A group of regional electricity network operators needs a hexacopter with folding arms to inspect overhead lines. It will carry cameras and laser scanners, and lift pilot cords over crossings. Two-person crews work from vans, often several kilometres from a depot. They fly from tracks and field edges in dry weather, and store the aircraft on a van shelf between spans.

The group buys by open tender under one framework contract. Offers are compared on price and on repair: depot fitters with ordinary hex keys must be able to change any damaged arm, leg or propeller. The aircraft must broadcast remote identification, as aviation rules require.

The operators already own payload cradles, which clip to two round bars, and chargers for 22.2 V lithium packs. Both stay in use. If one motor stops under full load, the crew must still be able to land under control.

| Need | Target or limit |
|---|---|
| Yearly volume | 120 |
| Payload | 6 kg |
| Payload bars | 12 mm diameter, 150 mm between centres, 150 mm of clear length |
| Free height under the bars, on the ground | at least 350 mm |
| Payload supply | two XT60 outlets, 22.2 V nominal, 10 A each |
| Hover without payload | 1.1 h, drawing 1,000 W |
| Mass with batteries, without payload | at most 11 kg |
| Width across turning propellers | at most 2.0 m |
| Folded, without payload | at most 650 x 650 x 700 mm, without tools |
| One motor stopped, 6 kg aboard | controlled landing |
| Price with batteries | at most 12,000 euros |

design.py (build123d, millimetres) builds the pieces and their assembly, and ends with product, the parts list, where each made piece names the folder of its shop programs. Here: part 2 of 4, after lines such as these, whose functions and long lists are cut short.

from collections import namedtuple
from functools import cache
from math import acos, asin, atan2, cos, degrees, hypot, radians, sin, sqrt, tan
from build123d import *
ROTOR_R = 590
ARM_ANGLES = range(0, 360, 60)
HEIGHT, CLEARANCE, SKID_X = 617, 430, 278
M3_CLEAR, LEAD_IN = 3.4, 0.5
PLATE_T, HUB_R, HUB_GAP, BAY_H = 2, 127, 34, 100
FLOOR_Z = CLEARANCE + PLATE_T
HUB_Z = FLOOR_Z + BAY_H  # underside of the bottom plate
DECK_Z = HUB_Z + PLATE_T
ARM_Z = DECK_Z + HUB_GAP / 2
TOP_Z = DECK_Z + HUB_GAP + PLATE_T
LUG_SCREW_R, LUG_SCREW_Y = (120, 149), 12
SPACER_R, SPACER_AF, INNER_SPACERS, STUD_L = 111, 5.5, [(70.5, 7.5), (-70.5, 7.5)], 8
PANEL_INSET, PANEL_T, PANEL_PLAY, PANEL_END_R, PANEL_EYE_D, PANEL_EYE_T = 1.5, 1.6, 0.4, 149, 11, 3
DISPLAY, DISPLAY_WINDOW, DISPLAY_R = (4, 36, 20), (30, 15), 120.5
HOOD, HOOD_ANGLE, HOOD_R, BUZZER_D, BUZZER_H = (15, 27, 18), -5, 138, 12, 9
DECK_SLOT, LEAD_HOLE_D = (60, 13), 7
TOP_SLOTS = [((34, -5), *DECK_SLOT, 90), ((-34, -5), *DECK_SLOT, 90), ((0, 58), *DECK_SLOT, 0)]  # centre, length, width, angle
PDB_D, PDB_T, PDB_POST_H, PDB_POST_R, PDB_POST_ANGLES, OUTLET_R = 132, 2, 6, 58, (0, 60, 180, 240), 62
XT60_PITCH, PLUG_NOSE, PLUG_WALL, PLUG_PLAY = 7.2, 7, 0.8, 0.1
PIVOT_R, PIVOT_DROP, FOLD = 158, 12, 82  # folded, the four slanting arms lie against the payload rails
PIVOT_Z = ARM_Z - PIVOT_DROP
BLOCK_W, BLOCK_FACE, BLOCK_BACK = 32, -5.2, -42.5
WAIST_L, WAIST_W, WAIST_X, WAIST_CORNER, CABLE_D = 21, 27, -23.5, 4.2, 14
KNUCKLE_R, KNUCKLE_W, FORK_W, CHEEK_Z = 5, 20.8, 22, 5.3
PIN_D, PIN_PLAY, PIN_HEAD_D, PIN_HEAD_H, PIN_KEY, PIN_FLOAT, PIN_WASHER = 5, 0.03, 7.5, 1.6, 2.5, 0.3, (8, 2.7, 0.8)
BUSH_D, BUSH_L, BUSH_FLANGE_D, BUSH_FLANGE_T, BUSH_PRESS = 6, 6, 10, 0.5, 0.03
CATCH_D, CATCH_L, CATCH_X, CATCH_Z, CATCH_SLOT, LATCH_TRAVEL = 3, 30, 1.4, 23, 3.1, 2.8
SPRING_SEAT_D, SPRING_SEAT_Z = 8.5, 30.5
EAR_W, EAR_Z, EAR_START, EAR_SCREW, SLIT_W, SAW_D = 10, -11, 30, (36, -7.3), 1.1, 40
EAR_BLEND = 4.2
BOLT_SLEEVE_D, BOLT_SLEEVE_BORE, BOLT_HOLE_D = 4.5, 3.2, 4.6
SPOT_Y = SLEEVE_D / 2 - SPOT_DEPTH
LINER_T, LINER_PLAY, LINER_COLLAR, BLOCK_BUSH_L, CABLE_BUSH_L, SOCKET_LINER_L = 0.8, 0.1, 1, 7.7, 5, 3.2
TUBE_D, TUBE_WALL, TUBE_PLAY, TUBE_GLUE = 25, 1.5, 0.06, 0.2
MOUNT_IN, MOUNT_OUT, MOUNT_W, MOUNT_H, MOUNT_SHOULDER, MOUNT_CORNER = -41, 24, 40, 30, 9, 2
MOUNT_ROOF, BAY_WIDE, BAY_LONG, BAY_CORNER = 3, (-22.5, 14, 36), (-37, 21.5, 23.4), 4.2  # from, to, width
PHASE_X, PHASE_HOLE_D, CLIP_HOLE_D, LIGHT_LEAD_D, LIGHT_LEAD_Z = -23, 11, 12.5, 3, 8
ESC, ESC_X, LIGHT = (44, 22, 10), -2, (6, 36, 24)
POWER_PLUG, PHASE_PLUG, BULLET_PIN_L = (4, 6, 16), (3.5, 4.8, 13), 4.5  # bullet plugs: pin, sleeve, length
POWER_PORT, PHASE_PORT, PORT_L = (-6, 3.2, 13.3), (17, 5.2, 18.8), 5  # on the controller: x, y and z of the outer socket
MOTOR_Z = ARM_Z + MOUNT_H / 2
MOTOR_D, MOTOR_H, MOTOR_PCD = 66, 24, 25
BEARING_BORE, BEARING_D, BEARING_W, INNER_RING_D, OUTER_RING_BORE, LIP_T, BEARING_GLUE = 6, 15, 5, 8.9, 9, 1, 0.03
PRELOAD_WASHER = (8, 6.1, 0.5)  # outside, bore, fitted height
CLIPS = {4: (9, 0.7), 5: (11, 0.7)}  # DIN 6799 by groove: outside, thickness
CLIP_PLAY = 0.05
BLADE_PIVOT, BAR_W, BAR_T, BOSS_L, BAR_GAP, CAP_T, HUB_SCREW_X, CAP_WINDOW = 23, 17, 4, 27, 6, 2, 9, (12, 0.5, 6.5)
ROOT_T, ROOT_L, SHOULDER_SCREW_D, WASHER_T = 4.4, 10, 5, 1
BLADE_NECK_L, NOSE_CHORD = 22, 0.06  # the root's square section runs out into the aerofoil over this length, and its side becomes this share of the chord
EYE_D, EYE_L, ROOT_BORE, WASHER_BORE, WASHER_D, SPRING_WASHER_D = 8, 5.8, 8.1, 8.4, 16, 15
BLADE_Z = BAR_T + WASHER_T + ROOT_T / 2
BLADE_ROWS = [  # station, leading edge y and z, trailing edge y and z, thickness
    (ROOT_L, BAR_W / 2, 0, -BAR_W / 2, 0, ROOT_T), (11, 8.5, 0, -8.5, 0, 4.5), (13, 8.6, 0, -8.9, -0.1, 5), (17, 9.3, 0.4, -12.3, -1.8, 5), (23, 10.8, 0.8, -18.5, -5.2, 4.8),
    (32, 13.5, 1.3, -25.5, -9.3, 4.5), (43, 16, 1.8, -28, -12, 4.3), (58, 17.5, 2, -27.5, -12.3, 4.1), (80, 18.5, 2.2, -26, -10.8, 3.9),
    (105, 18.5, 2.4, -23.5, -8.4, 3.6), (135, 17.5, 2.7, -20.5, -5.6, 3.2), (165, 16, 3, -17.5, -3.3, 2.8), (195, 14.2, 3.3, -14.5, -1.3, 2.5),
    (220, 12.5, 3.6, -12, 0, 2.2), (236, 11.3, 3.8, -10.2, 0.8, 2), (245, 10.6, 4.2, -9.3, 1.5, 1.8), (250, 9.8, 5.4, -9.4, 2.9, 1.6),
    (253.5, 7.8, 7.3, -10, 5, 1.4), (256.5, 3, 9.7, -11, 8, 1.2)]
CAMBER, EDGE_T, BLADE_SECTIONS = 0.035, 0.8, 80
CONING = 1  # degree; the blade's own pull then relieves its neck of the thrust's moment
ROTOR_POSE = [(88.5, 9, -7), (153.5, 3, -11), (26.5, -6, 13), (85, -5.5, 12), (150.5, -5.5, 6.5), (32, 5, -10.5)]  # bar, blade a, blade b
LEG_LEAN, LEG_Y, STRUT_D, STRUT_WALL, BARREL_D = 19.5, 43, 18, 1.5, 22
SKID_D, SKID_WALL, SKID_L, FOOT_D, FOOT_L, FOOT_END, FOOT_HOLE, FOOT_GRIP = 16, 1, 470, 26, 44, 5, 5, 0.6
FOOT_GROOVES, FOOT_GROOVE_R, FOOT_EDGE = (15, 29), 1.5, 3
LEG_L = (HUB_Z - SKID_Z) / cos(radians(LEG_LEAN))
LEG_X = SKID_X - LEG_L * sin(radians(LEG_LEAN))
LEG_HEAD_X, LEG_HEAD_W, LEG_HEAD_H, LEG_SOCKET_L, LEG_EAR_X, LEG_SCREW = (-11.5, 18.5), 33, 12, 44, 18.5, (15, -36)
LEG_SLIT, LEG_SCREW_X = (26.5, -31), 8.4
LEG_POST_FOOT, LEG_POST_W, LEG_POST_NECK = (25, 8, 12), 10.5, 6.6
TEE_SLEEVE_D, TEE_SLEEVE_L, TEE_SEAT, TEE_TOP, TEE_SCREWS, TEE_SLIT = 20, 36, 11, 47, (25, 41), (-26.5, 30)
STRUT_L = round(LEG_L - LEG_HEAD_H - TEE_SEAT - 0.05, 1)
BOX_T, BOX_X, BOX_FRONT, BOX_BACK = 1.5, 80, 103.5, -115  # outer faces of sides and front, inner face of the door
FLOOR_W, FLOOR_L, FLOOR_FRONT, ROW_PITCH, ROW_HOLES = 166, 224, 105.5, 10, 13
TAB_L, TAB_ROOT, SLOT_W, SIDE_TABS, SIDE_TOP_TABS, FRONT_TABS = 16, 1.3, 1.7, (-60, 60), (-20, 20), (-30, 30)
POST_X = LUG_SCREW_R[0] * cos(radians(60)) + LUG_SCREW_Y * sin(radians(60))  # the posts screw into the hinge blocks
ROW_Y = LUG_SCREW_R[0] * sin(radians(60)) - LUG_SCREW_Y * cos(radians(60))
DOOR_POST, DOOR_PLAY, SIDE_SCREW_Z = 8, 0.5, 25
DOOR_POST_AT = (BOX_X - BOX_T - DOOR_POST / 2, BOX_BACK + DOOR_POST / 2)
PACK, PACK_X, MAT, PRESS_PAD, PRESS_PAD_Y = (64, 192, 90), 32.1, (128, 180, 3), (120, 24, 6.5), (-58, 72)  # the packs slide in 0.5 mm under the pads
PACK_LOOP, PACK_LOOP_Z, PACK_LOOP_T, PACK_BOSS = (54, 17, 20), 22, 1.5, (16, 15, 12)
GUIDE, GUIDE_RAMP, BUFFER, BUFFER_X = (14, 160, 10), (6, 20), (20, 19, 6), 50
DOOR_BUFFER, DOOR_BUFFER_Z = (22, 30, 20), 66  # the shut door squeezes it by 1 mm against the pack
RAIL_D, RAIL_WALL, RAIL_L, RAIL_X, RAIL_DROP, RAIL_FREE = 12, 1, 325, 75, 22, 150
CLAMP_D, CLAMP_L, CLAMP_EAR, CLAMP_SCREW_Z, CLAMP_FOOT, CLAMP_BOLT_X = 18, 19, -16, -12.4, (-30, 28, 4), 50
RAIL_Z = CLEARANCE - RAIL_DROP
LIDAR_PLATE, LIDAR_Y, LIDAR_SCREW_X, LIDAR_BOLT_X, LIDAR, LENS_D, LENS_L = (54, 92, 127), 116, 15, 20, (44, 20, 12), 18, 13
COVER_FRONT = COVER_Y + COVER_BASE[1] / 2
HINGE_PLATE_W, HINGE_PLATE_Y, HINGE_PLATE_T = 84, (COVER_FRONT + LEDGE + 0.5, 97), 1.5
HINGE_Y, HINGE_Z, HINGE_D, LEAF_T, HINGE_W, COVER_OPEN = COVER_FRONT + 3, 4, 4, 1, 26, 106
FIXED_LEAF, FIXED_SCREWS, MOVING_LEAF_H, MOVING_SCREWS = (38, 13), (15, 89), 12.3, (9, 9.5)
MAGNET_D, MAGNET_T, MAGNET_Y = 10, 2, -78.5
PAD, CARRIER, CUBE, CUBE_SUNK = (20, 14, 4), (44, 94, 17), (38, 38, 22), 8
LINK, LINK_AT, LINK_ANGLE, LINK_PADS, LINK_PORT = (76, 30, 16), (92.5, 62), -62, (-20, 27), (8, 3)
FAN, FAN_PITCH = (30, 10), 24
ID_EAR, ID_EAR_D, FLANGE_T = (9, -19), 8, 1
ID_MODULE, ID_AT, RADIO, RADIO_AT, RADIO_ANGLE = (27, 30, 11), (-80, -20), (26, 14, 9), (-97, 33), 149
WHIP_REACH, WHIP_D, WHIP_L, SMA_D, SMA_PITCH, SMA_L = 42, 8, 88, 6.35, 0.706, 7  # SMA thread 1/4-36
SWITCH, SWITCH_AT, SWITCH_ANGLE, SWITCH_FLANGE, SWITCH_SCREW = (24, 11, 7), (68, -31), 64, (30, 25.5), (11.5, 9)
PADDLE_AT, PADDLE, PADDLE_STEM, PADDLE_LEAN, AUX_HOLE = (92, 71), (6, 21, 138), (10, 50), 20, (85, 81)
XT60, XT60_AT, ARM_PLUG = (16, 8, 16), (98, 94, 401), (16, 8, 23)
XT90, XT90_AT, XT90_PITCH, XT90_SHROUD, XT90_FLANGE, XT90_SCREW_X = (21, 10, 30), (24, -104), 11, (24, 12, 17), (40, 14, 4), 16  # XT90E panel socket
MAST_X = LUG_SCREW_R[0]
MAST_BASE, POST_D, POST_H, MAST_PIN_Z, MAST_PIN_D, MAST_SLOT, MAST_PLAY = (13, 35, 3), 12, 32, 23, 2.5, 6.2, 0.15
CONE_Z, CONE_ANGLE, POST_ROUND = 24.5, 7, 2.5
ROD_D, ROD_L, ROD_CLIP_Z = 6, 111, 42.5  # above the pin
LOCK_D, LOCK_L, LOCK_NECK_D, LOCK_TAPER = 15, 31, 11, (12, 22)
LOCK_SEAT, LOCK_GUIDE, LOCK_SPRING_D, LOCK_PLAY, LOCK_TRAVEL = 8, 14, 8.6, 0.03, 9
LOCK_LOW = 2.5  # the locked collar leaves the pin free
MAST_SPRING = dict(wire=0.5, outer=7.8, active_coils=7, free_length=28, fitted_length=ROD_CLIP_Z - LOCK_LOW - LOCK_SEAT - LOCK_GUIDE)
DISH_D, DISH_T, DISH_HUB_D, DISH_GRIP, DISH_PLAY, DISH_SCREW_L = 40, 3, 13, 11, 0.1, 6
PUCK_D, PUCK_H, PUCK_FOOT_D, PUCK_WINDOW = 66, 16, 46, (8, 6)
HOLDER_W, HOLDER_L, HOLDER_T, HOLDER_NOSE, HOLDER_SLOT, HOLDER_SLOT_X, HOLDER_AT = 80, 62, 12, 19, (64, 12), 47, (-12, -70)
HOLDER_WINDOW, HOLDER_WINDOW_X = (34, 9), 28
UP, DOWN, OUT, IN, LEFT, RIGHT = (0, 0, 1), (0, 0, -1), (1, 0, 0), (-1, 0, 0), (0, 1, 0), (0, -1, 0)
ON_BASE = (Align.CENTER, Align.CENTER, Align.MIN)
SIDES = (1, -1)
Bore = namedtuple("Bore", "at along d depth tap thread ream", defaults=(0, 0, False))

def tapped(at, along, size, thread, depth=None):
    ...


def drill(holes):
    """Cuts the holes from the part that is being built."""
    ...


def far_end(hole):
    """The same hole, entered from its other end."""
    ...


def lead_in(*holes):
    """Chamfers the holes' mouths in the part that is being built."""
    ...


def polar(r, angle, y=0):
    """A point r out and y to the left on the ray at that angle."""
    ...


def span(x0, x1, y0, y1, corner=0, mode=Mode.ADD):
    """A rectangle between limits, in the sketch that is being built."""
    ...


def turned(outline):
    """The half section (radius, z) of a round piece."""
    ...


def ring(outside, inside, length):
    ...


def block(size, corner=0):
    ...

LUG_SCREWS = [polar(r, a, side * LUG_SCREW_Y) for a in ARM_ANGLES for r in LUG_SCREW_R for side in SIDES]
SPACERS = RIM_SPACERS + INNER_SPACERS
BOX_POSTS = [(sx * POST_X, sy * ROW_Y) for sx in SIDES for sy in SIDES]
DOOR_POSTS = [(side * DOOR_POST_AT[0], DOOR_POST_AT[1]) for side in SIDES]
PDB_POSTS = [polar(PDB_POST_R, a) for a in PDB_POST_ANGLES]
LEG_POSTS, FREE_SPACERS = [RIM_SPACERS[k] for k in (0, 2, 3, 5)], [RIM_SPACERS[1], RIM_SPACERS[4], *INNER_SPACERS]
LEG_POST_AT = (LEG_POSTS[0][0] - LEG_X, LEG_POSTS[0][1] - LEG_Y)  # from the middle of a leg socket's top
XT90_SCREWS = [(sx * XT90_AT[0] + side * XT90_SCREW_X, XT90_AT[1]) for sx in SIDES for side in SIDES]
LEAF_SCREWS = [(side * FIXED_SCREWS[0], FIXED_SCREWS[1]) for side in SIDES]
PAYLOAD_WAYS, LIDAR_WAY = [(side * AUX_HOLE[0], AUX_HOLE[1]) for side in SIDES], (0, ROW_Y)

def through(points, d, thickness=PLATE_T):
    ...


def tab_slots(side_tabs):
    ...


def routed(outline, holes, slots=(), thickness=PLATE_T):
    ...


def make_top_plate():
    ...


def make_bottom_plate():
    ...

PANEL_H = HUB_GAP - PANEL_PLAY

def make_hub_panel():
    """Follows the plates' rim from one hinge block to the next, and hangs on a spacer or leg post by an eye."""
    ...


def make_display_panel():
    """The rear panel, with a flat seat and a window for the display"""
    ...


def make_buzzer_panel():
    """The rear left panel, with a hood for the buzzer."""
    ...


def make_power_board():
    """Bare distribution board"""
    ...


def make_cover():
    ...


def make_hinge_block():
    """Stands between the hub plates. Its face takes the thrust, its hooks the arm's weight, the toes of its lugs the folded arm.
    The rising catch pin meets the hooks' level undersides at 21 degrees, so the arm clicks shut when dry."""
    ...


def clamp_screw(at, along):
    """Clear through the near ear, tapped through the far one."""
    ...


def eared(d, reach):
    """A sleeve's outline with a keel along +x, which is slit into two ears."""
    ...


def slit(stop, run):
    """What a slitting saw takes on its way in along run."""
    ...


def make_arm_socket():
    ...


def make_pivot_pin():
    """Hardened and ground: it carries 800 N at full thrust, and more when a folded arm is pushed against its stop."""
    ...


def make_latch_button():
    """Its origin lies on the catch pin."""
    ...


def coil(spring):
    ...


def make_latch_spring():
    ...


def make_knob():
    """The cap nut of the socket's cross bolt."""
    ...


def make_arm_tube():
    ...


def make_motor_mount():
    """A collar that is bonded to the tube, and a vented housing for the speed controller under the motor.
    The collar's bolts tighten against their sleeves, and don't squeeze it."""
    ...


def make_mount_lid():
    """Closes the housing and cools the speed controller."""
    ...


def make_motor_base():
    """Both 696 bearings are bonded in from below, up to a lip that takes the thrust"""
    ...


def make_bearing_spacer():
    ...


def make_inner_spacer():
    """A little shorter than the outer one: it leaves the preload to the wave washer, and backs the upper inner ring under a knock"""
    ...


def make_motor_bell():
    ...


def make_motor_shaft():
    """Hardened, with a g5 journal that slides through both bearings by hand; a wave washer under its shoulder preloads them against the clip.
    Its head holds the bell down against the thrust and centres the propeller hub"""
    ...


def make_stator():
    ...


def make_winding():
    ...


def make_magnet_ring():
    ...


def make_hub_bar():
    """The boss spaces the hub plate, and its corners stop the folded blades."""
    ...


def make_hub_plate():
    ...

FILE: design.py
EYE_BORE = Bore((0, 0, 0), UP, SHOULDER_SCREW_D, EYE_L, ream=True)


def make_blade_bush():
    """Bonded into the blade's eye. It takes the 790 N of pull on the shoulder screw, and keeps the root from tipping"""
    with BuildPart() as bush:
        Cylinder(EYE_D / 2, EYE_L, align=ON_BASE)
        drill([EYE_BORE])
    return bush.part


def graded_rows(rows, count):
    """Rows at steps that shorten toward the root, on curves that pass through the given ones without overshooting them."""
    steps = [max(abs(v - u) for u, v in zip(a, b)) + abs(b[1] - a[1]) for a, b in zip(rows, rows[1:])]
    rates = [[(v - u) / h for u, v in zip(a, b)] for a, b, h in zip(rows, rows[1:], steps)]
    slopes = [rates[0], *([2 * p * q / (p + q) if p * q > 0 else 0 for p, q in zip(a, b)] for a, b in zip(rates, rates[1:])), rates[-1]]
    for n in range(count):
        run, k = (n / (count - 1)) ** 1.5 * sum(steps), 0
        while k < len(steps) - 1 and run > steps[k]:
            run, k = run - steps[k], k + 1
        t, h = run / steps[k], steps[k]
        yield [(1 - t) ** 2 * ((1 + 2 * t) * a + t * h * p) + t * t * ((3 - 2 * t) * b + (t - 1) * h * q) for a, b, p, q in zip(rows[k], rows[k + 1], slopes[k], slopes[k + 1])]


def blade_point(row, u, face=0):
    """A point at u along the chord: on the upper face (1), the lower (-1) or the camber line (0)."""
    station, lead_y, lead_z, trail_y, trail_z, thickness = row
    blend = sin(radians(90 * min(max(station - ROOT_L, 0) / BLADE_NECK_L, 1))) ** 2
    camber = 4 * CAMBER * (lead_y - trail_y) * u * (1 - u) * blend
    foil_half = (thickness - EDGE_T * 0.6) * 1.3 * sqrt(u) * (1 - u) + EDGE_T / 2 * u ** 0.4
    root_half, root_u = thickness / 2 * min(sqrt(u / NOSE_CHORD), 1), max(u - NOSE_CHORD, 0) / (1 - NOSE_CHORD)
    half, along = root_half + (foil_half - root_half) * blend, root_u + (u - root_u) * blend
    rise = max(station - ROOT_L, 0) * sin(radians(CONING))
    return Vector(station, lead_y + (trail_y - lead_y) * along, lead_z + (trail_z - lead_z) * along + rise + camber + face * half)


def aerofoil(row):
    chord = [NOSE_CHORD / 4, NOSE_CHORD, 0.15, 0.3, 0.5, 0.75, 1]
    points = [*(blade_point(row, u, 1) for u in chord[::-1]), blade_point(row, 0), *(blade_point(row, u, -1) for u in chord)]
    steps = [-sqrt(u) for u in chord[::-1]] + [0] + [sqrt(u) for u in chord]
    upper, nose, lower = slice(0, 6), slice(5, 10), slice(9, 15)
    return Face(Wire([*(Edge.make_spline(points[run], parameters=steps[run]) for run in (upper, nose, lower)), Edge.make_line(points[-1], points[0])]))


@cache
def make_blade_ccw():
    """Its origin lies on the pivot. The neck leaves the root without a step, and swells only outside the hub."""
    with BuildPart() as blade:
        loft([aerofoil(row) for row in graded_rows(BLADE_ROWS, BLADE_SECTIONS)])
        with BuildSketch():
            Circle(BAR_W / 2)
            span(0, ROOT_L, -BAR_W / 2, BAR_W / 2)
            Circle(ROOT_BORE / 2, mode=Mode.SUBTRACT)
        extrude(amount=ROOT_T / 2, both=True)
    return blade.part


def make_blade_cw():
    with BuildPart() as blade:
        add(mirror(make_blade_ccw(), Plane.XZ, mode=Mode.PRIVATE))
    return blade.part


# ======== Landing gear

LEG_TOP = Plane((0, 0, 0), x_dir=(cos(radians(LEG_LEAN)), 0, -sin(radians(LEG_LEAN))), z_dir=(sin(radians(LEG_LEAN)), 0, cos(radians(LEG_LEAN))))
LEG_TAPS = [tapped(tuple(LEG_TOP.from_local_coords((LEG_POST_AT[0] + x, side * LEG_POST_AT[1]))), tuple(-LEG_TOP.z_dir), 3, *lengths)
            for x, lengths in ((-LEG_SCREW_X, (7,)), (LEG_SCREW_X, (10, 10))) for side in SIDES]  # the outer two run through
LEG_SEAT = Bore((0, 0, -LEG_SOCKET_L), UP, STRUT_D + TUBE_PLAY, LEG_SOCKET_L - LEG_HEAD_H)
LEG_EAR = clamp_screw((LEG_SCREW[0], 0, LEG_SCREW[1]), RIGHT)


def make_leg_socket():
    """Its slanted top lies under the bottom plate."""
    with BuildPart() as socket:
        with BuildSketch(Plane.XY.offset(-LEG_HEAD_H)):
            span(*LEG_HEAD_X, -LEG_HEAD_W / 2, LEG_HEAD_W / 2, 5)
        extrude(amount=2 * LEG_HEAD_H)
        split(bisect_by=LEG_TOP, keep=Keep.BOTTOM)
        with BuildSketch(Plane.XY.offset(-LEG_HEAD_H)):
            add(eared(BARREL_D, LEG_EAR_X))
        extrude(amount=LEG_HEAD_H - LEG_SOCKET_L)
        drill([LEG_SEAT])
        lead_in(LEG_SEAT)
        extrude(slit(LEG_SLIT, (0, -SAW_D)), amount=SLIT_W / 2, both=True, mode=Mode.SUBTRACT)
        drill(LEG_TAPS + LEG_EAR)
    return socket.part


LEG_POST_HOLES = through([(side * LEG_SCREW_X, 0) for side in SIDES], 3.2, LEG_POST_FOOT[2])
LEG_POST_TAP, LEG_POST_SHOULDER = tapped((0, 0, HUB_GAP), DOWN, 3, 7), PANEL_H - PANEL_EYE_T - PANEL_PLAY


def make_leg_post():
    """The spacer over a leg. Two screws draw it and the leg socket together, so the leg's moment goes into both plates as push and pull"""
    length, width, height = LEG_POST_FOOT
    with BuildPart() as post:
        with BuildSketch():
            SlotOverall(length, width)
        extrude(amount=height)
        Box(LEG_POST_W, width, LEG_POST_SHOULDER, align=ON_BASE)
        Cylinder(LEG_POST_NECK / 2, HUB_GAP, align=ON_BASE)
        drill([*LEG_POST_HOLES, LEG_POST_TAP])
    return post.part


TEE_STRUT = Bore((0, 0, TEE_TOP), DOWN, STRUT_D + TUBE_PLAY, TEE_TOP - TEE_SEAT)
TEE_SKID = Bore((0, TEE_SLEEVE_L / 2, 0), RIGHT, SKID_D + 0.1, TEE_SLEEVE_L, ream=True)
TEE_EARS = [hole for z in TEE_SCREWS for hole in clamp_screw((-LEG_SCREW[0], 0, z), RIGHT)]


def make_skid_tee():
    with BuildPart() as tee:
        with BuildSketch(Plane.XZ):
            Circle(TEE_SLEEVE_D / 2)
        extrude(amount=TEE_SLEEVE_L / 2, both=True)
        with BuildSketch(Plane.XZ):  # a gusset runs up to the ears
            Circle(BARREL_D / 2)
            gusset = degrees(atan2(TEE_SEAT, -LEG_EAR_X) + acos(BARREL_D / 2 / hypot(TEE_SEAT, LEG_EAR_X)))
            Polygon((BARREL_D / 2, 0), (BARREL_D / 2, TEE_SEAT), (-LEG_EAR_X, TEE_SEAT), polar(BARREL_D / 2, gusset), align=None)
        extrude(amount=BARREL_D / 2, both=True)
        with BuildSketch(Plane.XY.offset(TEE_SEAT)):
            add(eared(BARREL_D, LEG_EAR_X), rotation=180)
        extrude(amount=TEE_TOP - TEE_SEAT)
        drill([TEE_STRUT, TEE_SKID])
        lead_in(TEE_STRUT, TEE_SKID, far_end(TEE_SKID))
        extrude(slit(TEE_SLIT, (0, SAW_D)), amount=SLIT_W / 2, both=True, mode=Mode.SUBTRACT)
        drill(TEE_EARS)
    return tee.part


def make_strut():
    return ring(STRUT_D, STRUT_D - 2 * STRUT_WALL, STRUT_L)


def make_skid():
    return ring(SKID_D, SKID_D - 2 * SKID_WALL, SKID_L)


def make_skid_cap():
    """z = 0 at its closed end."""
    with BuildPart() as cap:
        Cylinder(FOOT_D / 2, FOOT_L, align=ON_BASE)
        fillet(cap.edges().filter_by(GeomType.CIRCLE), FOOT_EDGE)
        with Locations([(0, 0, z) for z in FOOT_GROOVES]):
            Torus(FOOT_D / 2 + 0.5, FOOT_GROOVE_R, mode=Mode.SUBTRACT)
        drill([Bore((0, 0, FOOT_L), DOWN, SKID_D - FOOT_GRIP, FOOT_L - FOOT_END), Bore((0, 0, 0), UP, FOOT_HOLE, FOOT_END)])
    return cap.part


# ======== Battery box and rails

ROW_X = [(k - ROW_HOLES // 2) * ROW_PITCH for k in range(ROW_HOLES)]
FLOOR_HOLES = through([(x, y) for y in (-ROW_Y, 0, ROW_Y) for x in (-POST_X, *ROW_X, POST_X) if (x, y) != LIDAR_WAY] + DOOR_POSTS, M3_CLEAR) + through([LIDAR_WAY], LEAD_HOLE_D)


def make_box_floor():
    with BuildSketch() as outline:
        span(-FLOOR_W / 2, FLOOR_W / 2, FLOOR_FRONT - FLOOR_L, FLOOR_FRONT, 3)
    return routed(outline.sketch, FLOOR_HOLES, tab_slots(SIDE_TABS))


def tabbed(start, end, low_tabs, top_tabs):
    """A wall of the box, whose tabs stand in the floor and in the bottom plate."""
    with BuildSketch() as outline:
        span(start, end, 0, BAY_H)
        for places, edge, way in ((low_tabs, 0, -1), (top_tabs, BAY_H, 1)):
            for x in places:
                span(x - TAB_L / 2, x + TAB_L / 2, edge, edge + way * (PLATE_T - 0.1))
        fillet([v for v in outline.vertices() if start + 1 < v.X < end - 1 and min(abs(v.Y), abs(v.Y - BAY_H)) < 0.01], TAB_ROOT)
    return outline.sketch


SIDE_HOLES = through([(DOOR_POST_AT[1], SIDE_SCREW_Z)], M3_CLEAR, BOX_T)


def make_box_side():
    return routed(tabbed(BOX_BACK, BOX_FRONT - BOX_T - 0.1, SIDE_TABS, SIDE_TOP_TABS), SIDE_HOLES, thickness=BOX_T)


def make_box_front():
    return routed(tabbed(-BOX_X, BOX_X, FRONT_TABS, FRONT_TABS), [], thickness=BOX_T)


DOOR_HOLES = through([(x, BAY_H / 2) for x, _ in DOOR_POSTS], M3_CLEAR, BOX_T)


def make_box_door():
    """Two thumb screws hold it"""
    with BuildSketch() as outline:
        span(-BOX_X, BOX_X, DOOR_PLAY, BAY_H - 5 * DOOR_PLAY, 3)
    return routed(outline.sketch, DOOR_HOLES, thickness=BOX_T)


DOOR_POST_TAPS = [tapped((0, 0, 0), UP, 3, 7), tapped((0, 0, BAY_H), DOWN, 3, 7), tapped((0, -DOOR_POST / 2, BAY_H / 2), LEFT, 3, DOOR_POST, DOOR_POST),
                  tapped((DOOR_POST / 2, 0, SIDE_SCREW_Z), IN, 3, DOOR_POST, DOOR_POST)]


def make_door_post():
    with BuildPart() as post:
        Box(DOOR_POST, DOOR_POST, BAY_H, align=ON_BASE)
        drill(DOOR_POST_TAPS)
    return post.part


LIDAR_HOLES = through([(side * x, y) for side in SIDES for x, y in ((LIDAR_SCREW_X, LIDAR_Y), (LIDAR_BOLT_X, ROW_Y))], M3_CLEAR) + through([LIDAR_WAY], LEAD_HOLE_D)


def make_lidar_plate():
    with BuildSketch() as outline:
        span(-LIDAR_PLATE[0] / 2, LIDAR_PLATE[0] / 2, *LIDAR_PLATE[1:], 3)
    return routed(outline.sketch, LIDAR_HOLES)


def clamp_holes(hand):
    y = hand * (ROW_Y - RAIL_FREE / 2)
    foot = [Bore((POST_X - RAIL_X, y, RAIL_DROP), DOWN, M3_CLEAR, CLAMP_FOOT[2]), tapped((CLAMP_BOLT_X - RAIL_X, y, RAIL_DROP), DOWN, 3, CLAMP_FOOT[2], CLAMP_FOOT[2])]
    return foot, clamp_screw((0, hand * CLAMP_L / 2, CLAMP_SCREW_Z), IN)


def rail_seat(hand):
    return Bore((0, 0, 0), (0, hand, 0), RAIL_D + TUBE_PLAY, CLAMP_L)


def make_rail_clamp_right():
    """Holds a 12 mm payload rail; its origin lies on the rail's axis, at the end of the clear length."""
    with BuildPart() as clamp:
        with BuildSketch(Plane.XZ) as section:
            add(eared(CLAMP_D, -CLAMP_EAR), rotation=-90)
            span(-CLAMP_D / 2, CLAMP_D / 2, 0, RAIL_DROP)
            span(CLAMP_FOOT[0], 0, RAIL_DROP - CLAMP_FOOT[2], RAIL_DROP)
            fillet([v for v in section.vertices() if abs(v.X + CLAMP_D / 2) < 0.01 and v.Y > 1], EAR_BLEND)
            Circle((RAIL_D + TUBE_PLAY) / 2, mode=Mode.SUBTRACT)
            span(-SLIT_W / 2, SLIT_W / 2, CLAMP_EAR, 0, mode=Mode.SUBTRACT)
        extrude(amount=-CLAMP_L)
        with BuildSketch(Plane.XY.offset(RAIL_DROP)):
            span(CLAMP_FOOT[0], CLAMP_D / 2, 0, CLAMP_FOOT[1])
        extrude(amount=-CLAMP_FOOT[2])
        for holes in clamp_holes(1):
            drill(holes)
        lead_in(rail_seat(1), far_end(rail_seat(1)))
    return clamp.part


def make_rail_clamp_left():
    with BuildPart() as clamp:
        add(mirror(make_rail_clamp_right(), Plane.XZ, mode=Mode.PRIVATE))
    return clamp.part


def make_rail():
    return ring(RAIL_D, RAIL_D - 2 * RAIL_WALL, RAIL_L)


def make_battery_mat():
    return block(MAT, 5)


def make_battery_pad():
    return block(PRESS_PAD, 3)


def make_battery_guide():
    """Its +x edge lies on the box's side; the ramps lead the pack in."""
    with BuildPart() as guide:
        with BuildSketch():
            x, y = GUIDE[0] / 2, GUIDE[1] / 2
            Polygon((x, -y), (x, y), (GUIDE_RAMP[0] - x, y), (-x, y - GUIDE_RAMP[1]), (-x, GUIDE_RAMP[1] - y), (GUIDE_RAMP[0] - x, -y), align=None)
        extrude(amount=GUIDE[2])
    return guide.part


def make_door_buffer():
    return block(DOOR_BUFFER, 2)


def make_battery_buffer():
    return block(BUFFER)


def make_foam_pad():
    return block(PAD, 2)


def make_blade_holder():
    """Pushed over the tube and both folded blades for transport; its origin lies on the tube."""
    with BuildPart() as holder:
        with BuildSketch() as outline:
            Polygon((0, -HOLDER_NOSE), (HOLDER_SLOT_X, -HOLDER_W / 2), (HOLDER_L, -HOLDER_W / 2), (HOLDER_L, HOLDER_W / 2), (HOLDER_SLOT_X, HOLDER_W / 2), (0, HOLDER_NOSE), align=None)
            Circle(HOLDER_NOSE)
            Circle(TUBE_D / 2 - 0.5, mode=Mode.SUBTRACT)
            span(-TUBE_D, 0, -TUBE_D / 3, TUBE_D / 3, mode=Mode.SUBTRACT)
            for x, size in ((HOLDER_SLOT_X, HOLDER_SLOT), (HOLDER_WINDOW_X, HOLDER_WINDOW)):
                with Locations((x, 0)):
                    SlotOverall(*size, rotation=90, mode=Mode.SUBTRACT)
        extrude(amount=HOLDER_T)
    return holder.part


# ======== Mast

FOOT_HOLES = through([(0, side * LUG_SCREW_Y) for side in SIDES], M3_CLEAR, MAST_BASE[2])
FOOT_PIVOT = Bore((POST_D / 2, 0, MAST_PIN_Z), IN, MAST_PIN_D - 0.02, POST_D, ream=True)
MAST_SLOT_FLOOR = MAST_PIN_Z - ROD_D / 2 - MAST_PLAY


def cone_r(z):
    """The radius of the post's cone, at a height above the plate."""
    return POST_D / 2 - (z - CONE_Z) * tan(radians(CONE_ANGLE))


ROUND_Z = POST_H - POST_ROUND * (1 - sin(radians(CONE_ANGLE)))  # the cone runs into the rounded top
POST_TOP_R = cone_r(ROUND_Z) - POST_ROUND * cos(radians(CONE_ANGLE))


def make_mast_foot():
    """Shares two screws of hinge block 1. The collar rides over its rounded top and seats on its cone; the slot's floor stops the folded rod."""
    with BuildPart() as foot:
        with BuildSketch():
            SlotOverall(MAST_BASE[1], MAST_BASE[0], rotation=90)
        extrude(amount=MAST_BASE[2])
        with BuildSketch(Plane.XZ):
            with BuildLine():
                post = Polyline((POST_TOP_R, POST_H), (0, POST_H), (0, 0), (POST_D / 2, 0), (POST_D / 2, CONE_Z), (cone_r(ROUND_Z), ROUND_Z))
                RadiusArc(post @ 0, post @ 1, POST_ROUND)
            make_face()
        revolve()
        with BuildSketch(Plane.XY.offset(MAST_SLOT_FLOOR)):
            with Locations((0, ROD_D / 2 + MAST_PLAY - POST_D)):
                SlotOverall(2 * POST_D, MAST_SLOT, rotation=90)
        extrude(amount=POST_H, mode=Mode.SUBTRACT)
        drill([*FOOT_HOLES, FOOT_PIVOT])
    return foot.part


ROD_GROOVE = (ROD_CLIP_Z, ROD_CLIP_Z + CLIPS[5][1] + CLIP_PLAY)
ROD_PIVOT = Bore((ROD_D / 2, 0, 0), IN, MAST_PIN_D + LOCK_PLAY, ROD_D, ream=True)

def make_mast_rod():
    with BuildPart() as rod:
        revolve(turned([(0, 0), (ROD_D / 2, 0), (ROD_D / 2, ROD_GROOVE[0]), (2.5, ROD_GROOVE[0]), (2.5, ROD_GROOVE[1]), (ROD_D / 2, ROD_GROOVE[1]), (ROD_D / 2, ROD_L), (0, ROD_L)]))
        Sphere(ROD_D / 2, arc_size1=-90, arc_size2=0, align=(Align.CENTER, Align.CENTER, Align.MAX))
        drill([ROD_PIVOT])
    return rod.part


LOCK_MOUTH_R = cone_r(MAST_PIN_Z + LOCK_LOW)
LOCK_CONE = [(LOCK_MOUTH_R + LEAD_IN, 0), (cone_r(MAST_PIN_Z + LOCK_LOW + LEAD_IN), LEAD_IN), (cone_r(MAST_PIN_Z + LOCK_LOW + LOCK_SEAT), LOCK_SEAT)]
LOCK_OUTSIDE = [(LOCK_NECK_D / 2, LOCK_L), (LOCK_NECK_D / 2, LOCK_TAPER[1]), (LOCK_D / 2, LOCK_TAPER[0])]


def make_mast_collar():
    """The spring presses its cone onto the post's, which takes up the play; a long reamed bore guides it on the rod."""
    with BuildPart() as collar:
        revolve(turned([*LOCK_CONE, (0, LOCK_SEAT), (0, LOCK_L), *LOCK_OUTSIDE, (LOCK_D / 2, 0)]))
        drill([Bore((0, 0, 0), UP, ROD_D + LOCK_PLAY, LOCK_L), Bore((0, 0, LOCK_L), DOWN, LOCK_SPRING_D, LOCK_L - LOCK_SEAT - LOCK_GUIDE)])
    return collar.part


def make_mast_spring():
    return coil(MAST_SPRING)


DISH_OUTSIDE = [(DISH_HUB_D / 2, -DISH_GRIP), (DISH_HUB_D / 2, 0), (DISH_D / 2, 0), (DISH_D / 2, DISH_T)]
DISH_TAP = tapped((-DISH_HUB_D / 2, 0, -DISH_GRIP / 2), OUT, 3, DISH_HUB_D / 2 - 2, DISH_HUB_D / 2 - 2)


def make_mast_dish():
    with BuildPart() as dish:
        revolve(turned([(0, -DISH_GRIP), *DISH_OUTSIDE, (0, DISH_T)]))
        drill([seat := Bore((0, 0, -DISH_GRIP), UP, ROD_D + DISH_PLAY, DISH_GRIP), DISH_TAP])
        lead_in(seat)
    return dish.part


# ======== Bought parts

def make_cap_screw(length):
    """ISO 4762 M3."""
    with BuildPart() as screw:
        revolve(turned([(0, -length), (1.5, -length), (1.5, 0), (2.75, 0), (2.75, 2.7), (2.5, 3), (0, 3)]))
        with BuildSketch(Plane.XY.offset(3)):
            RegularPolygon(1.25, 6, major_radius=False)
        extrude(amount=-1.6, mode=Mode.SUBTRACT)
    return screw.part


def make_button_screw(d, length):
    """ISO 7380."""
    head, height, key = {2.5: (4.7, 1.4, 1.5), 3: (5.7, 1.65, 2)}[d]
    with BuildPart() as screw:
        revolve(turned([(0, -length), (d / 2, -length), (d / 2, 0), (head / 2, 0), (head / 2, 0.25), (head * 0.42, height * 0.6), (head * 0.24, height), (0, height)]))
        with BuildSketch(Plane.XY.offset(height)):
            RegularPolygon(key / 2, 6, major_radius=False)
        extrude(amount=-1, mode=Mode.SUBTRACT)
    return screw.part


def make_tapping_screw():
    with BuildPart() as screw:
        revolve(turned([(0, -6.5), (0.2, -6.5), (1.1, -4.7), (1.1, 0), (2.1, 0), (2.1, 1.1), (1.4, 1.8), (0, 1.8)]))
    return screw.part


def make_shoulder_screw():
    with BuildPart() as screw:
        r, shoulder = SHOULDER_SCREW_D / 2 - 0.02, BAR_GAP + CAP_T
        revolve(turned([(0, -shoulder - BAR_T), (2, -shoulder - BAR_T), (2, -shoulder), (r, -shoulder), (r, 0), (4, 0), (4, 1.2), (3.2, 2), (0, 2)]))
        with BuildSketch(Plane.XY.offset(2)):
            RegularPolygon(1.25, 6, major_radius=False)
        extrude(amount=-1.8, mode=Mode.SUBTRACT)
    return screw.part


def make_thumb_screw():
    with BuildPart() as screw:
        revolve(turned([(0, -8), (1.5, -8), (1.5, 0), (3, 0), (3, 5), (6, 5), (6, 7.5), (0, 7.5)]))
    return screw.part


def make_nut(d, flats, height, insert=0):
    with BuildPart() as nut:
        with BuildSketch():
            RegularPolygon(flats / 2, 6, major_radius=False)
        extrude(amount=height)
        if insert:
            Cylinder(flats / 2 - 0.15, height + insert, align=ON_BASE)
        Hole(d / 2)
    return nut.part


def make_standoff(length):
    """Hexagon spacer, M3: a stud below z = 0 and a thread in its top."""
    with BuildPart() as spacer:
        with BuildSketch():
            RegularPolygon(SPACER_AF / 2, 6, major_radius=False)
        extrude(amount=length)
        Cylinder(1.5, STUD_L, align=(Align.CENTER, Align.CENTER, Align.MAX))
        drill([Bore((0, 0, length), DOWN, 3, STUD_L + 1)])
    return spacer.part


def make_clip(groove):
    """DIN 6799, open towards +x."""
    outside, thickness = CLIPS[groove]
    with BuildPart() as clip:
        with BuildSketch():
            Circle(outside / 2)
            Circle(groove / 2, mode=Mode.SUBTRACT)
            span(0, outside, -groove * 0.42, groove * 0.42, mode=Mode.SUBTRACT)
        extrude(amount=thickness)
    return clip.part


def make_disc(d, length):
    with BuildPart() as disc:
        Cylinder(d / 2, length, align=ON_BASE)
    return disc.part


def make_outer_ring():
    """Outer ring of a 696 bearing, with its shields."""
    with BuildPart() as race:
        add(ring(BEARING_D, OUTER_RING_BORE, BEARING_W))
        drill([Bore((0, 0, 0), UP, 12, 0.3), Bore((0, 0, BEARING_W), DOWN, 12, 0.3)])
    return race.part


def make_carrier():
    """The autopilot plugs into the recess."""
    with BuildPart() as carrier:
        add(block(CARRIER, 4))
        with BuildSketch(Plane.XY.offset(CARRIER[2])):
            RectangleRounded(*CUBE[:2], 2)
        extrude(amount=-CUBE_SUNK, mode=Mode.SUBTRACT)
    return carrier.part


def make_bush():
    with BuildPart() as bush:
        revolve(turned([(PIN_D / 2, BUSH_FLANGE_T - BUSH_L), (BUSH_D / 2, BUSH_FLANGE_T - BUSH_L), (BUSH_D / 2, 0), (BUSH_FLANGE_D / 2, 0), (BUSH_FLANGE_D / 2, BUSH_FLANGE_T), (PIN_D / 2, BUSH_FLANGE_T)]))
    return bush.part


def make_cable_bush(hole, length):
    """Lines a cable way; its collar lies above z = 0"""
    r = (hole - LINER_PLAY) / 2
    with BuildPart() as bush:
        revolve(turned([(r - LINER_T, -length), (r, -length), (r, 0), (r + LINER_COLLAR, 0), (r + LINER_COLLAR, LINER_COLLAR), (r - LINER_T / 2, LINER_COLLAR), (r - LINER_T, LINER_COLLAR / 2)]))
    return bush.part


def make_grommet(length, width):
    with BuildPart() as grommet:
        for grow, height in ((-LINER_PLAY, -PLATE_T), (2 * LINER_COLLAR, LINER_COLLAR)):
            with BuildSketch():
                SlotOverall(length + grow, width + grow)
                SlotOverall(length - 2 * LINER_T, width - 2 * LINER_T, mode=Mode.SUBTRACT)
            extrude(amount=height)
    return grommet.part


def make_light():
    with BuildPart() as light:
        Box(*LIGHT, align=(Align.MIN, Align.CENTER, Align.CENTER))
        fillet(light.faces().sort_by(Axis.X)[-1].edges(), 3)
    return light.part


def make_fixed_leaf():
    """The plate's half of the cover hinge; its origin lies on the pin."""
    with BuildPart() as leaf:
        with BuildSketch(Plane.XY.offset(HINGE_PLATE_T - HINGE_Z)):
            span(-FIXED_LEAF[0] / 2, FIXED_LEAF[0] / 2, HINGE_D / 2 + 1, FIXED_LEAF[1], 2)
            for side in SIDES:
                span(side * HINGE_W / 4, side * HINGE_W / 2, 0, HINGE_D)
        extrude(amount=LEAF_T)
        with Locations([(side * HINGE_W * 3 / 8, 0, 0) for side in SIDES]):
            Cylinder(HINGE_D / 2, HINGE_W / 4, rotation=(0, 90, 0))
        Cylinder(1, HINGE_W, rotation=(0, 90, 0))
        drill([Bore((x, y - HINGE_Y, HINGE_PLATE_T - HINGE_Z), UP, M3_CLEAR, LEAF_T) for x, y in LEAF_SCREWS])
    return leaf.part


def make_moving_leaf():
    back = COVER_FRONT - HINGE_Y
    with BuildPart() as leaf:
        with BuildSketch(Plane.XZ.offset(-back)):
            span(-HINGE_W / 2, HINGE_W / 2, HINGE_D / 2, MOVING_LEAF_H - HINGE_Z, 1)
        extrude(amount=-LEAF_T)
        with BuildSketch(Plane.YZ):
            Circle(HINGE_D / 2)
            span(back, 0, 0.5, HINGE_D / 2)
            span(back, back + LEAF_T, 0.5, HINGE_D)
            Circle(1.05, mode=Mode.SUBTRACT)
        extrude(amount=HINGE_W / 4 - 0.1, both=True)
        drill([Bore((side * MOVING_SCREWS[0], back, MOVING_SCREWS[1] - HINGE_Z), LEFT, 2.4, LEAF_T) for side in SIDES])
    return leaf.part


FAN_SCREWS = [(sx * FAN_PITCH / 2, sy * FAN_PITCH / 2) for sx in SIDES for sy in SIDES]


def make_link_unit():
    with BuildPart() as unit:
        add(block(LINK, 3))
        with BuildSketch(Plane.XY.offset(LINK[2])):  # cooling ribs at both ends
            with Locations([(side * (LINK[0] + FAN[0]) / 4, 0) for side in SIDES]):
                with GridLocations(0, 4.5, 1, 6):
                    Rectangle((LINK[0] - FAN[0]) / 2 + 1, 2)
        extrude(amount=-4, mode=Mode.SUBTRACT)
        with BuildSketch(Plane.YZ.offset(-LINK[0] / 2)):  # two video ports in its nose
            with Locations([(side * LINK[1] / 4.5, LINK[2] / 2.5) for side in SIDES]):
                RectangleRounded(*LINK_PORT, 0.8)
        extrude(amount=5, mode=Mode.SUBTRACT)
        drill([Bore((x, y, LINK[2]), DOWN, 2.5, 8) for x, y in FAN_SCREWS])
    return unit.part


def make_fan():
    size, height = FAN
    with BuildPart() as fan:
        add(block((size, size, height), 2.5))
        with BuildSketch(Plane.XY.offset(height)):
            Circle(size / 2 - 1)
            Circle(size / 4 + 0.5, mode=Mode.SUBTRACT)
            with PolarLocations(size / 3, 7):
                Rectangle(size / 2, 1.2, rotation=25, mode=Mode.SUBTRACT)
        extrude(amount=-height, mode=Mode.SUBTRACT)
        drill(through(FAN_SCREWS, 2.9, height))
    return fan.part


def make_switch():
    with BuildPart() as switch:
        add(block((*SWITCH_FLANGE, FLANGE_T), 3))
        add(block(SWITCH, 2))
        Cylinder(4, SWITCH[2] + 1.5, align=ON_BASE)
        drill(through([(side * SWITCH_SCREW[0], SWITCH_SCREW[1]) for side in SIDES], M3_CLEAR, FLANGE_T))
    return switch.part


def make_id_module():
    """Lies on a foam pad; its ear reaches down to the plate, at z = 0."""
    with BuildPart() as module:
        with BuildSketch():
            with Locations(ID_EAR):
                Circle(ID_EAR_D / 2)
                span(-ID_EAR_D / 2, ID_EAR_D / 2, 0, ID_EAR_D / 2)
        extrude(amount=FLANGE_T)
        with Locations((ID_EAR[0], FLANGE_T - ID_MODULE[1] / 2)):
            Box(ID_EAR_D, 2 * FLANGE_T, PAD[2] + 1, align=ON_BASE)
        with Locations((0, 0, PAD[2])):
            add(block(ID_MODULE, 0.5))
        drill(through([ID_EAR], M3_CLEAR, FLANGE_T))
    return module.part


def make_radio():
    """Telemetry radio with its SMA socket along +x."""
    with BuildPart() as radio:
        add(block(RADIO, 2))
        with BuildSketch(Plane.YZ.offset(RADIO[0] / 2)):
            with Locations((0, RADIO[2] / 2)):
                Circle(SMA_D / 2)
        extrude(amount=SMA_L)
    return radio.part


def make_sma_nut():
    """The whip's coupling nut."""
    return make_nut(SMA_D, 8, 8)


def make_whip():
    """Elbow whip antenna; its origin lies on the back of its coupling nut."""
    reach = WHIP_REACH - RADIO[0] / 2 - 8
    with BuildPart() as whip:
        with BuildSketch(Plane.YZ):
            Circle(WHIP_D / 2 - 0.3)
        extrude(amount=reach)
        with Locations((reach, 0, WHIP_D / 2 + 0.5)):
            Cylinder(WHIP_D / 2, WHIP_L, align=(Align.CENTER, Align.CENTER, Align.MAX))
        fillet([whip.edges().sort_by(Axis.Z)[k] for k in (0, -1)], 0.5)
    return whip.part


def make_paddle():
    """Flat antenna on a bulkhead thread; z = 0 under the bottom plate."""
    with BuildPart() as antenna:
        Cylinder(SMA_D / 2, SMA_L, align=ON_BASE)
        Cylinder(PADDLE_STEM[0] / 2, PADDLE_STEM[1], align=(Align.CENTER, Align.CENTER, Align.MAX))
        with BuildSketch(Plane.YZ):
            with Locations(Location((0, 6 - PADDLE_STEM[1]), -PADDLE_LEAN)):
                RectangleRounded(PADDLE[1], PADDLE[2], 4, align=(Align.CENTER, Align.MAX))
        extrude(amount=PADDLE[0] / 2, both=True)
    return antenna.part


def make_puck():
    with BuildPart() as puck:
        revolve(turned([(0, 0), (PUCK_FOOT_D / 2, 0), (PUCK_D / 2, 8), (PUCK_D / 2, PUCK_H - 4), (PUCK_D / 2 - 3, PUCK_H - 1), (PUCK_D / 4 + 1, PUCK_H),
                        (PUCK_D / 4, PUCK_H - 0.6), (PUCK_D / 4 - 1, PUCK_H), (0, PUCK_H)]))
        with BuildSketch(Plane.XY.offset(PUCK_H - 2)):  # windows of the two status lights
            with PolarLocations((PUCK_D - PUCK_WINDOW[0]) / 2, 2):
                RectangleRounded(*PUCK_WINDOW, 1)
        extrude(amount=2, mode=Mode.SUBTRACT)
    return puck.part


def make_lidar():
    """Hangs below z = 0 and looks down."""
    with BuildPart() as lidar:
        with BuildSketch():
            RectangleRounded(*LIDAR[:2], 3)
        extrude(amount=-LIDAR[2])
        with Locations([(side * (LENS_D / 2 + 1), 0, -LIDAR[2]) for side in SIDES]):
            Cylinder(LENS_D / 2, LENS_L, align=(Align.CENTER, Align.CENTER, Align.MAX))
        drill([Bore((side * (LENS_D / 2 + 1), 0, -LIDAR[2] - LENS_L), UP, LENS_D - 3, 2) for side in SIDES])
        drill([Bore((side * LIDAR_SCREW_X, 0, 0), DOWN, 3, 7) for side in SIDES])
    return lidar.part


def keyed(width, depth, grow=0):
    """The section of an XT plug, keyed by two bevelled corners on its minus side."""
    with BuildSketch() as outline:
        Rectangle(width + 2 * grow, depth + 2 * grow)
        chamfer(outline.vertices().group_by(Axis.X)[-1], depth / 3)
    return outline.sketch


def make_plug(size, nose=0):
    """An XT plug; its nose, below z = 0, enters the socket."""
    with BuildPart() as plug:
        extrude(keyed(*size[:2]), amount=size[2] - nose)
        if nose:
            extrude(keyed(*size[:2], -PLUG_WALL - PLUG_PLAY), amount=-nose)
    return plug.part


def make_arm_outlet():
    """XT60PW board socket; its mouth lies at z = 0."""
    with BuildPart() as outlet:
        extrude(keyed(*XT60[:2]), amount=-XT60[2])
        extrude(keyed(*XT60[:2], -PLUG_WALL), amount=-PLUG_NOSE - PLUG_PLAY, mode=Mode.SUBTRACT)
    return outlet.part


def make_battery_socket():
    """XT90E panel socket; its mouth lies at z = 0, 1 mm under the plate that carries its flange."""
    with BuildPart() as socket:
        with BuildSketch():
            RectangleRounded(*XT90_SHROUD[:2], 2.5)
        extrude(amount=-XT90_SHROUD[2])
        with BuildSketch(Plane.XY.offset(-PLATE_T - 1)):
            SlotOverall(*XT90_FLANGE[:2])
        extrude(amount=-XT90_FLANGE[2])
        extrude(keyed(*XT90[:2], -PLUG_WALL), amount=-PLUG_NOSE - PLUG_PLAY, mode=Mode.SUBTRACT)
        drill([Bore((side * XT90_SCREW_X, 0, -PLATE_T - 1), DOWN, 3, XT90_FLANGE[2]) for side in SIDES])
    return socket.part


def make_pack():
    """At its rear end are a webbing loop to pull it by, and the boss that its lead leaves from."""
    back = -PACK[1] / 2
    with BuildPart() as pack:
        Box(*PACK, align=ON_BASE)
        fillet(pack.edges().filter_by(Axis.X), 4)
        with BuildSketch(Plane.XY.offset(PACK_LOOP_Z)):
            with Locations((0, back)):
                RectangleRounded(PACK_LOOP[0], 2 * PACK_LOOP[1], 6)
                RectangleRounded(PACK_LOOP[0] - 2 * PACK_LOOP_T, 2 * (PACK_LOOP[1] - PACK_LOOP_T), 6 - PACK_LOOP_T, mode=Mode.SUBTRACT)
        extrude(amount=PACK_LOOP[2])
        with BuildSketch(Plane.XY.offset(PACK_BOSS[2])):
            with Locations((0, back)):
                RectangleRounded(PACK_BOSS[0], 2 * PACK_BOSS[1], 3)
        extrude(amount=-7)
    return pack.part


def make_bullet(size, male=True):
    """A bullet plug in its sleeve, which lies above z = 0."""
    pin, sleeve, length = size
    with BuildPart() as plug:
        Cylinder(sleeve / 2, length, align=ON_BASE)
        if male:
            Cylinder(pin / 2 - PLUG_PLAY / 2, BULLET_PIN_L, align=(Align.CENTER, Align.CENTER, Align.MAX))
        else:
            drill([Bore((0, 0, 0), UP, pin, BULLET_PIN_L + PLUG_PLAY)])
    return plug.part


POWER_PORTS = [(POWER_PORT[0], pole * POWER_PORT[1], POWER_PORT[2]) for pole in SIDES]
PHASE_PORTS = [(PHASE_PORT[0], n * PHASE_PORT[1], PHASE_PORT[2]) for n in (0, 1, -1)]


def make_controller():
    """Its supply has a pin for plus and a socket for minus, so the leads can't be swapped; three sockets take the phases."""
    with BuildPart() as controller:
        add(block(ESC, 2))
        for (x, y, z), (_, sleeve, _) in ((POWER_PORT, POWER_PLUG), (PHASE_PORT, PHASE_PLUG)):
            with BuildSketch():
                span(x, x + PORT_L, -y - sleeve / 2, y + sleeve / 2)
            extrude(amount=z + sleeve / 2)
        with BuildSketch(Plane(POWER_PORTS[0], z_dir=IN)):
            Circle(POWER_PLUG[0] / 2 - PLUG_PLAY / 2)
        extrude(amount=BULLET_PIN_L)
        drill([Bore(at, OUT, d, BULLET_PIN_L + PLUG_PLAY) for at, d in ((POWER_PORTS[1], POWER_PLUG[0]), *((at, PHASE_PLUG[0]) for at in PHASE_PORTS))])
    return controller.part


# ======== Places

def facing(at, way):
    """A place at a point, with its z along way."""
    return Plane(at, z_dir=way).location


ARMS = [Rot(0, 0, a) for a in ARM_ANGLES]
HINGES = [arm * Pos(PIVOT_R, 0, PIVOT_Z) for arm in ARMS]
MOUNTS = [arm * Pos(ROTOR_R, 0, ARM_Z) for arm in ARMS]
MOTORS = [arm * Pos(ROTOR_R, 0, MOTOR_Z) for arm in ARMS]
BELLS = [motor * Rot(0, 0, pose[0] - a) for motor, pose, a in zip(MOTORS, ROTOR_POSE, ARM_ANGLES)]
HUBS = [bell * Pos(0, 0, MOTOR_H) for bell in BELLS]
PIVOTS = [[hub * Rot(0, 0, turn) * Pos(BLADE_PIVOT, 0, 0) for turn in (0, 180)] for hub in HUBS]
BLADES = [[pivot * Pos(0, 0, BLADE_Z) * Rot(0, 0, lag) for pivot, lag in zip(pair, pose[1:])] for pair, pose in zip(PIVOTS, ROTOR_POSE)]
FLANKS = [Rot(0, 0, 0), Rot(0, 0, 180)]
LEG_TOPS = [flank * Pos(LEG_X, side * LEG_Y, HUB_Z) * Rot(0, -LEG_LEAN, 0) for flank in FLANKS for side in SIDES]
TEES = [top * Pos(0, 0, -LEG_L) for top in LEG_TOPS]
RIGHT_CLAMPS = [flank * Pos(RAIL_X, RAIL_FREE / 2, RAIL_Z) for flank in FLANKS]
LEFT_CLAMPS = [flank * Pos(RAIL_X, -RAIL_FREE / 2, RAIL_Z) for flank in FLANKS]
MAST = Pos(MAST_X, 0, TOP_Z + MAST_PIN_Z)
COVER_HINGE = Pos(0, HINGE_Y, TOP_Z + HINGE_Z)
LINK_PLACE = Pos(*LINK_AT, TOP_Z) * Rot(0, 0, LINK_ANGLE)
RADIO_PLACE = Pos(*RADIO_AT, TOP_Z) * Rot(0, 0, RADIO_ANGLE)
SMA_PLACE = RADIO_PLACE * Pos(RADIO[0] / 2, 0, PAD[2] + RADIO[2] / 2)
BUZZER_PLACE = Pos(0, 0, DECK_Z + PANEL_H / 2) * Rot(0, 0, 210 + HOOD_ANGLE) * facing((HOOD_R - PANEL_T, 0, 0), IN)
PAD_PLACES = [*(Pos(side * 11, y, TOP_Z) for side in SIDES for y in (-35, 35)), Pos(*ID_AT, TOP_Z), RADIO_PLACE]
SWITCH_PLACE = Pos(*SWITCH_AT, TOP_Z) * Rot(0, 0, SWITCH_ANGLE)
PDB_Z = DECK_Z + PDB_POST_H
OUTLETS = [Rot(0, 0, a + 30) * Plane((OUTLET_R, 0, PDB_Z + PDB_T + XT60[1] / 2), x_dir=RIGHT, z_dir=OUT).location for a in ARM_ANGLES]
INLETS = [Plane((side * XT90_AT[0], XT90_AT[1], HUB_Z - 1), x_dir=(side, 0, 0), z_dir=DOWN).location for side in SIDES]
CONTROLLERS = [mount * Pos(ESC_X, 0, -MOUNT_H / 2) for mount in MOUNTS]
PACK_Z = FLOOR_Z + MAT[2]
LUG_SCREWS_BELOW = [p for p in LUG_SCREWS if all(hypot(p[0] - x, p[1] - y) > 1 for x, y in BOX_POSTS)]

if __name__ == "__main__":
    top_plate, bottom_plate, hub_panel, power_board, cover = make_top_plate(), make_bottom_plate(), make_hub_panel(), make_power_board(), make_cover()
    hinge_block, arm_socket, pivot_pin, latch_button, latch_spring = make_hinge_block(), make_arm_socket(), make_pivot_pin(), make_latch_button(), make_latch_spring()
    knob, arm_tube, motor_mount, mount_lid, light = make_knob(), make_arm_tube(), make_motor_mount(), make_mount_lid(), make_light()
    motor_base, bearing_spacer, motor_bell, motor_shaft = make_motor_base(), make_bearing_spacer(), make_motor_bell(), make_motor_shaft()
    stator, winding, magnet_ring, hub_bar, hub_plate = make_stator(), make_winding(), make_magnet_ring(), make_hub_bar(), make_hub_plate()
    blade_cw, blade_ccw, leg_socket, skid_tee, strut, skid, skid_cap = make_blade_cw(), make_blade_ccw(), make_leg_socket(), make_skid_tee(), make_strut(), make_skid(), make_skid_cap()
    box_side, door_post, rail, right_clamp, left_clamp = make_box_side(), make_door_post(), make_rail(), make_rail_clamp_right(), make_rail_clamp_left()
    battery_pad, foam_pad, blade_holder, paddle, bush = make_battery_pad(), make_foam_pad(), make_blade_holder(), make_paddle(), make_bush()
    battery_guide, battery_buffer, door_buffer, leg_post, blade_bush = make_battery_guide(), make_battery_buffer(), make_door_buffer(), make_leg_post(), make_blade_bush()
    cap_8, cap_10, cap_18, cap_20, cap_35 = (make_cap_screw(length) for length in (8, 10, 18, 20, 35))
    fan_screw, bolt_sleeve, preload_washer = make_button_screw(2.5, 16), ring(BOLT_SLEEVE_D, BOLT_SLEEVE_BORE, 2 * SPOT_Y), ring(*PRELOAD_WASHER)
    button_6, button_8, button_10, button_12, button_16, button_35 = (make_button_screw(3, length) for length in (6, 8, 10, 12, 16, 35))
    lid_screw, tapping_screw, shoulder_screw, thumb_screw = make_button_screw(2.5, 6), make_tapping_screw(), make_shoulder_screw(), make_thumb_screw()
    lock_nut, antenna_nut, clip = make_nut(3, 5.5, 2.4, 1.6), make_nut(SMA_D, 8, 2.5), make_clip(4)
    spacer, box_post, board_post = make_standoff(HUB_GAP), make_standoff(BAY_H), ring(6, 3.2, PDB_POST_H)
    inner_spacer, inner_ring, outer_ring = make_inner_spacer(), ring(INNER_RING_D, BEARING_BORE, BEARING_W), make_outer_ring()
    nylon_washer, wave_washer = ring(WASHER_D, WASHER_BORE, WASHER_T), ring(SPRING_WASHER_D, WASHER_BORE, BAR_GAP - WASHER_T - ROOT_T)
    catch_pin, magnet, pin_washer = make_disc(CATCH_D, CATCH_L), make_disc(MAGNET_D, MAGNET_T), ring(*PIN_WASHER)
    block_bush, cable_bush, lead_bush = make_cable_bush(CABLE_D, BLOCK_BUSH_L), make_cable_bush(CABLE_D, CABLE_BUSH_L), make_cable_bush(LEAD_HOLE_D, MOUNT_ROOF)
    socket_liner, cable_tie = ring(CABLE_D - LINER_PLAY, CABLE_D - LINER_PLAY - 2 * LINER_T, SOCKET_LINER_L), ring(7.5, 5.1, 2.5)
    deck_grommet, phase_bush, link_pad = make_grommet(*DECK_SLOT), make_cable_bush(PHASE_HOLE_D, MOUNT_ROOF), block(PAD, 1)
    controller, pack, xt60, xt90, battery_socket = make_controller(), make_pack(), make_plug(XT60), make_plug(XT90, PLUG_NOSE), make_battery_socket()
    arm_outlet, arm_plug = make_arm_outlet(), make_plug(ARM_PLUG, PLUG_NOSE)
    plus_plug, minus_plug, phase_plug = make_bullet(POWER_PLUG, male=False), make_bullet(POWER_PLUG), make_bullet(PHASE_PLUG)

    assembly = Compound(children=[
        Pos(0, 0, HUB_Z) * bottom_plate,  # Bottom plate-1
        Pos(0, 0, TOP_Z - PLATE_T) * top_plate,  # Top plate-1
        *[hinge * hinge_block for hinge in HINGES],  # Hinge block
        *[facing((*p, HUB_Z), DOWN) * button_8 for p in LUG_SCREWS_BELOW],  # Bottom screw
        *[Pos(*p, TOP_Z) * cap_8 for p in LUG_SCREWS[2:] + SPACERS],  # Top screw
        *[Pos(*p, DECK_Z) * spacer for p in FREE_SPACERS],  # Spacer
        *[facing((*p, HUB_Z), DOWN) * lock_nut for p in FREE_SPACERS],  # Spacer nut
        *[Pos(0, 0, DECK_Z) * Rot(0, 0, a) * hub_panel for a in (30, 90, 150, 330)],  # Hub panel
        Pos(0, 0, DECK_Z) * Rot(0, 0, 270) * make_display_panel(),  # Display panel-1
        Pos(0, 0, DECK_Z) * Rot(0, 0, 210) * make_buzzer_panel(),  # Buzzer panel-1
        Rot(0, 0, 270) * Pos(DISPLAY_R - DISPLAY[0] / 2, 0, DECK_Z + (PANEL_H - DISPLAY[2]) / 2) * block(DISPLAY),  # Display-1
        BUZZER_PLACE * make_disc(BUZZER_D, BUZZER_H),  # Buzzer-1
        *[Pos(*p, DECK_Z) * board_post for p in PDB_POSTS],  # Board post
        Pos(0, 0, PDB_Z) * power_board,  # Power board-1
        *[outlet * arm_outlet for outlet in OUTLETS],  # Arm outlet
        *[outlet * arm_plug for outlet in OUTLETS],  # Arm plug
        *[facing((*p, HUB_Z), DOWN) * button_16 for p in PDB_POSTS],  # Board screw
        *[Pos(*p, PDB_Z + PDB_T) * lock_nut for p in PDB_POSTS],  # Board nut
        *[Pos(*centre, TOP_Z) * Rot(0, 0, angle) * deck_grommet for centre, _, _, angle in TOP_SLOTS],  # Deck grommet
        *[inlet * battery_socket for inlet in INLETS],  # Battery socket
        *[facing((*p, HUB_Z), DOWN) * button_6 for p in XT90_SCREWS],  # Inlet screw
        *[place * lead_bush for place in (*(Pos(*p, DECK_Z) for p in (*PAYLOAD_WAYS, LIDAR_WAY)), facing((*LIDAR_WAY, CLEARANCE - PLATE_T), DOWN))],  # Lead bush
        *[Pos(*p, DECK_Z + LINER_COLLAR) * cable_tie for p in PAYLOAD_WAYS],  # Cable tie

        *[hinge * arm_socket for hinge in HINGES],  # Arm socket

        *[hinge * facing((0, side * KNUCKLE_W / 2, 0), (0, side, 0)) * bush for hinge in HINGES for side in SIDES],  # Bush
        *[hinge * facing((0, -BLOCK_W / 2, 0), RIGHT) * pivot_pin for hinge in HINGES],  # Pivot pin
        *[hinge * facing((0, BLOCK_W / 2 + PIN_FLOAT, 0), LEFT) * pin_washer for hinge in HINGES],  # Pin washer
        *[hinge * facing((0, BLOCK_W / 2 + PIN_FLOAT + PIN_WASHER[2], 0), LEFT) * lid_screw for hinge in HINGES],  # Pin screw
        *[hinge * Pos(CATCH_X, 0, CATCH_Z) * latch_button for hinge in HINGES],  # Latch button
        *[hinge * Pos(CATCH_X, 0, SPRING_SEAT_Z) * latch_spring for hinge in HINGES],  # Latch spring
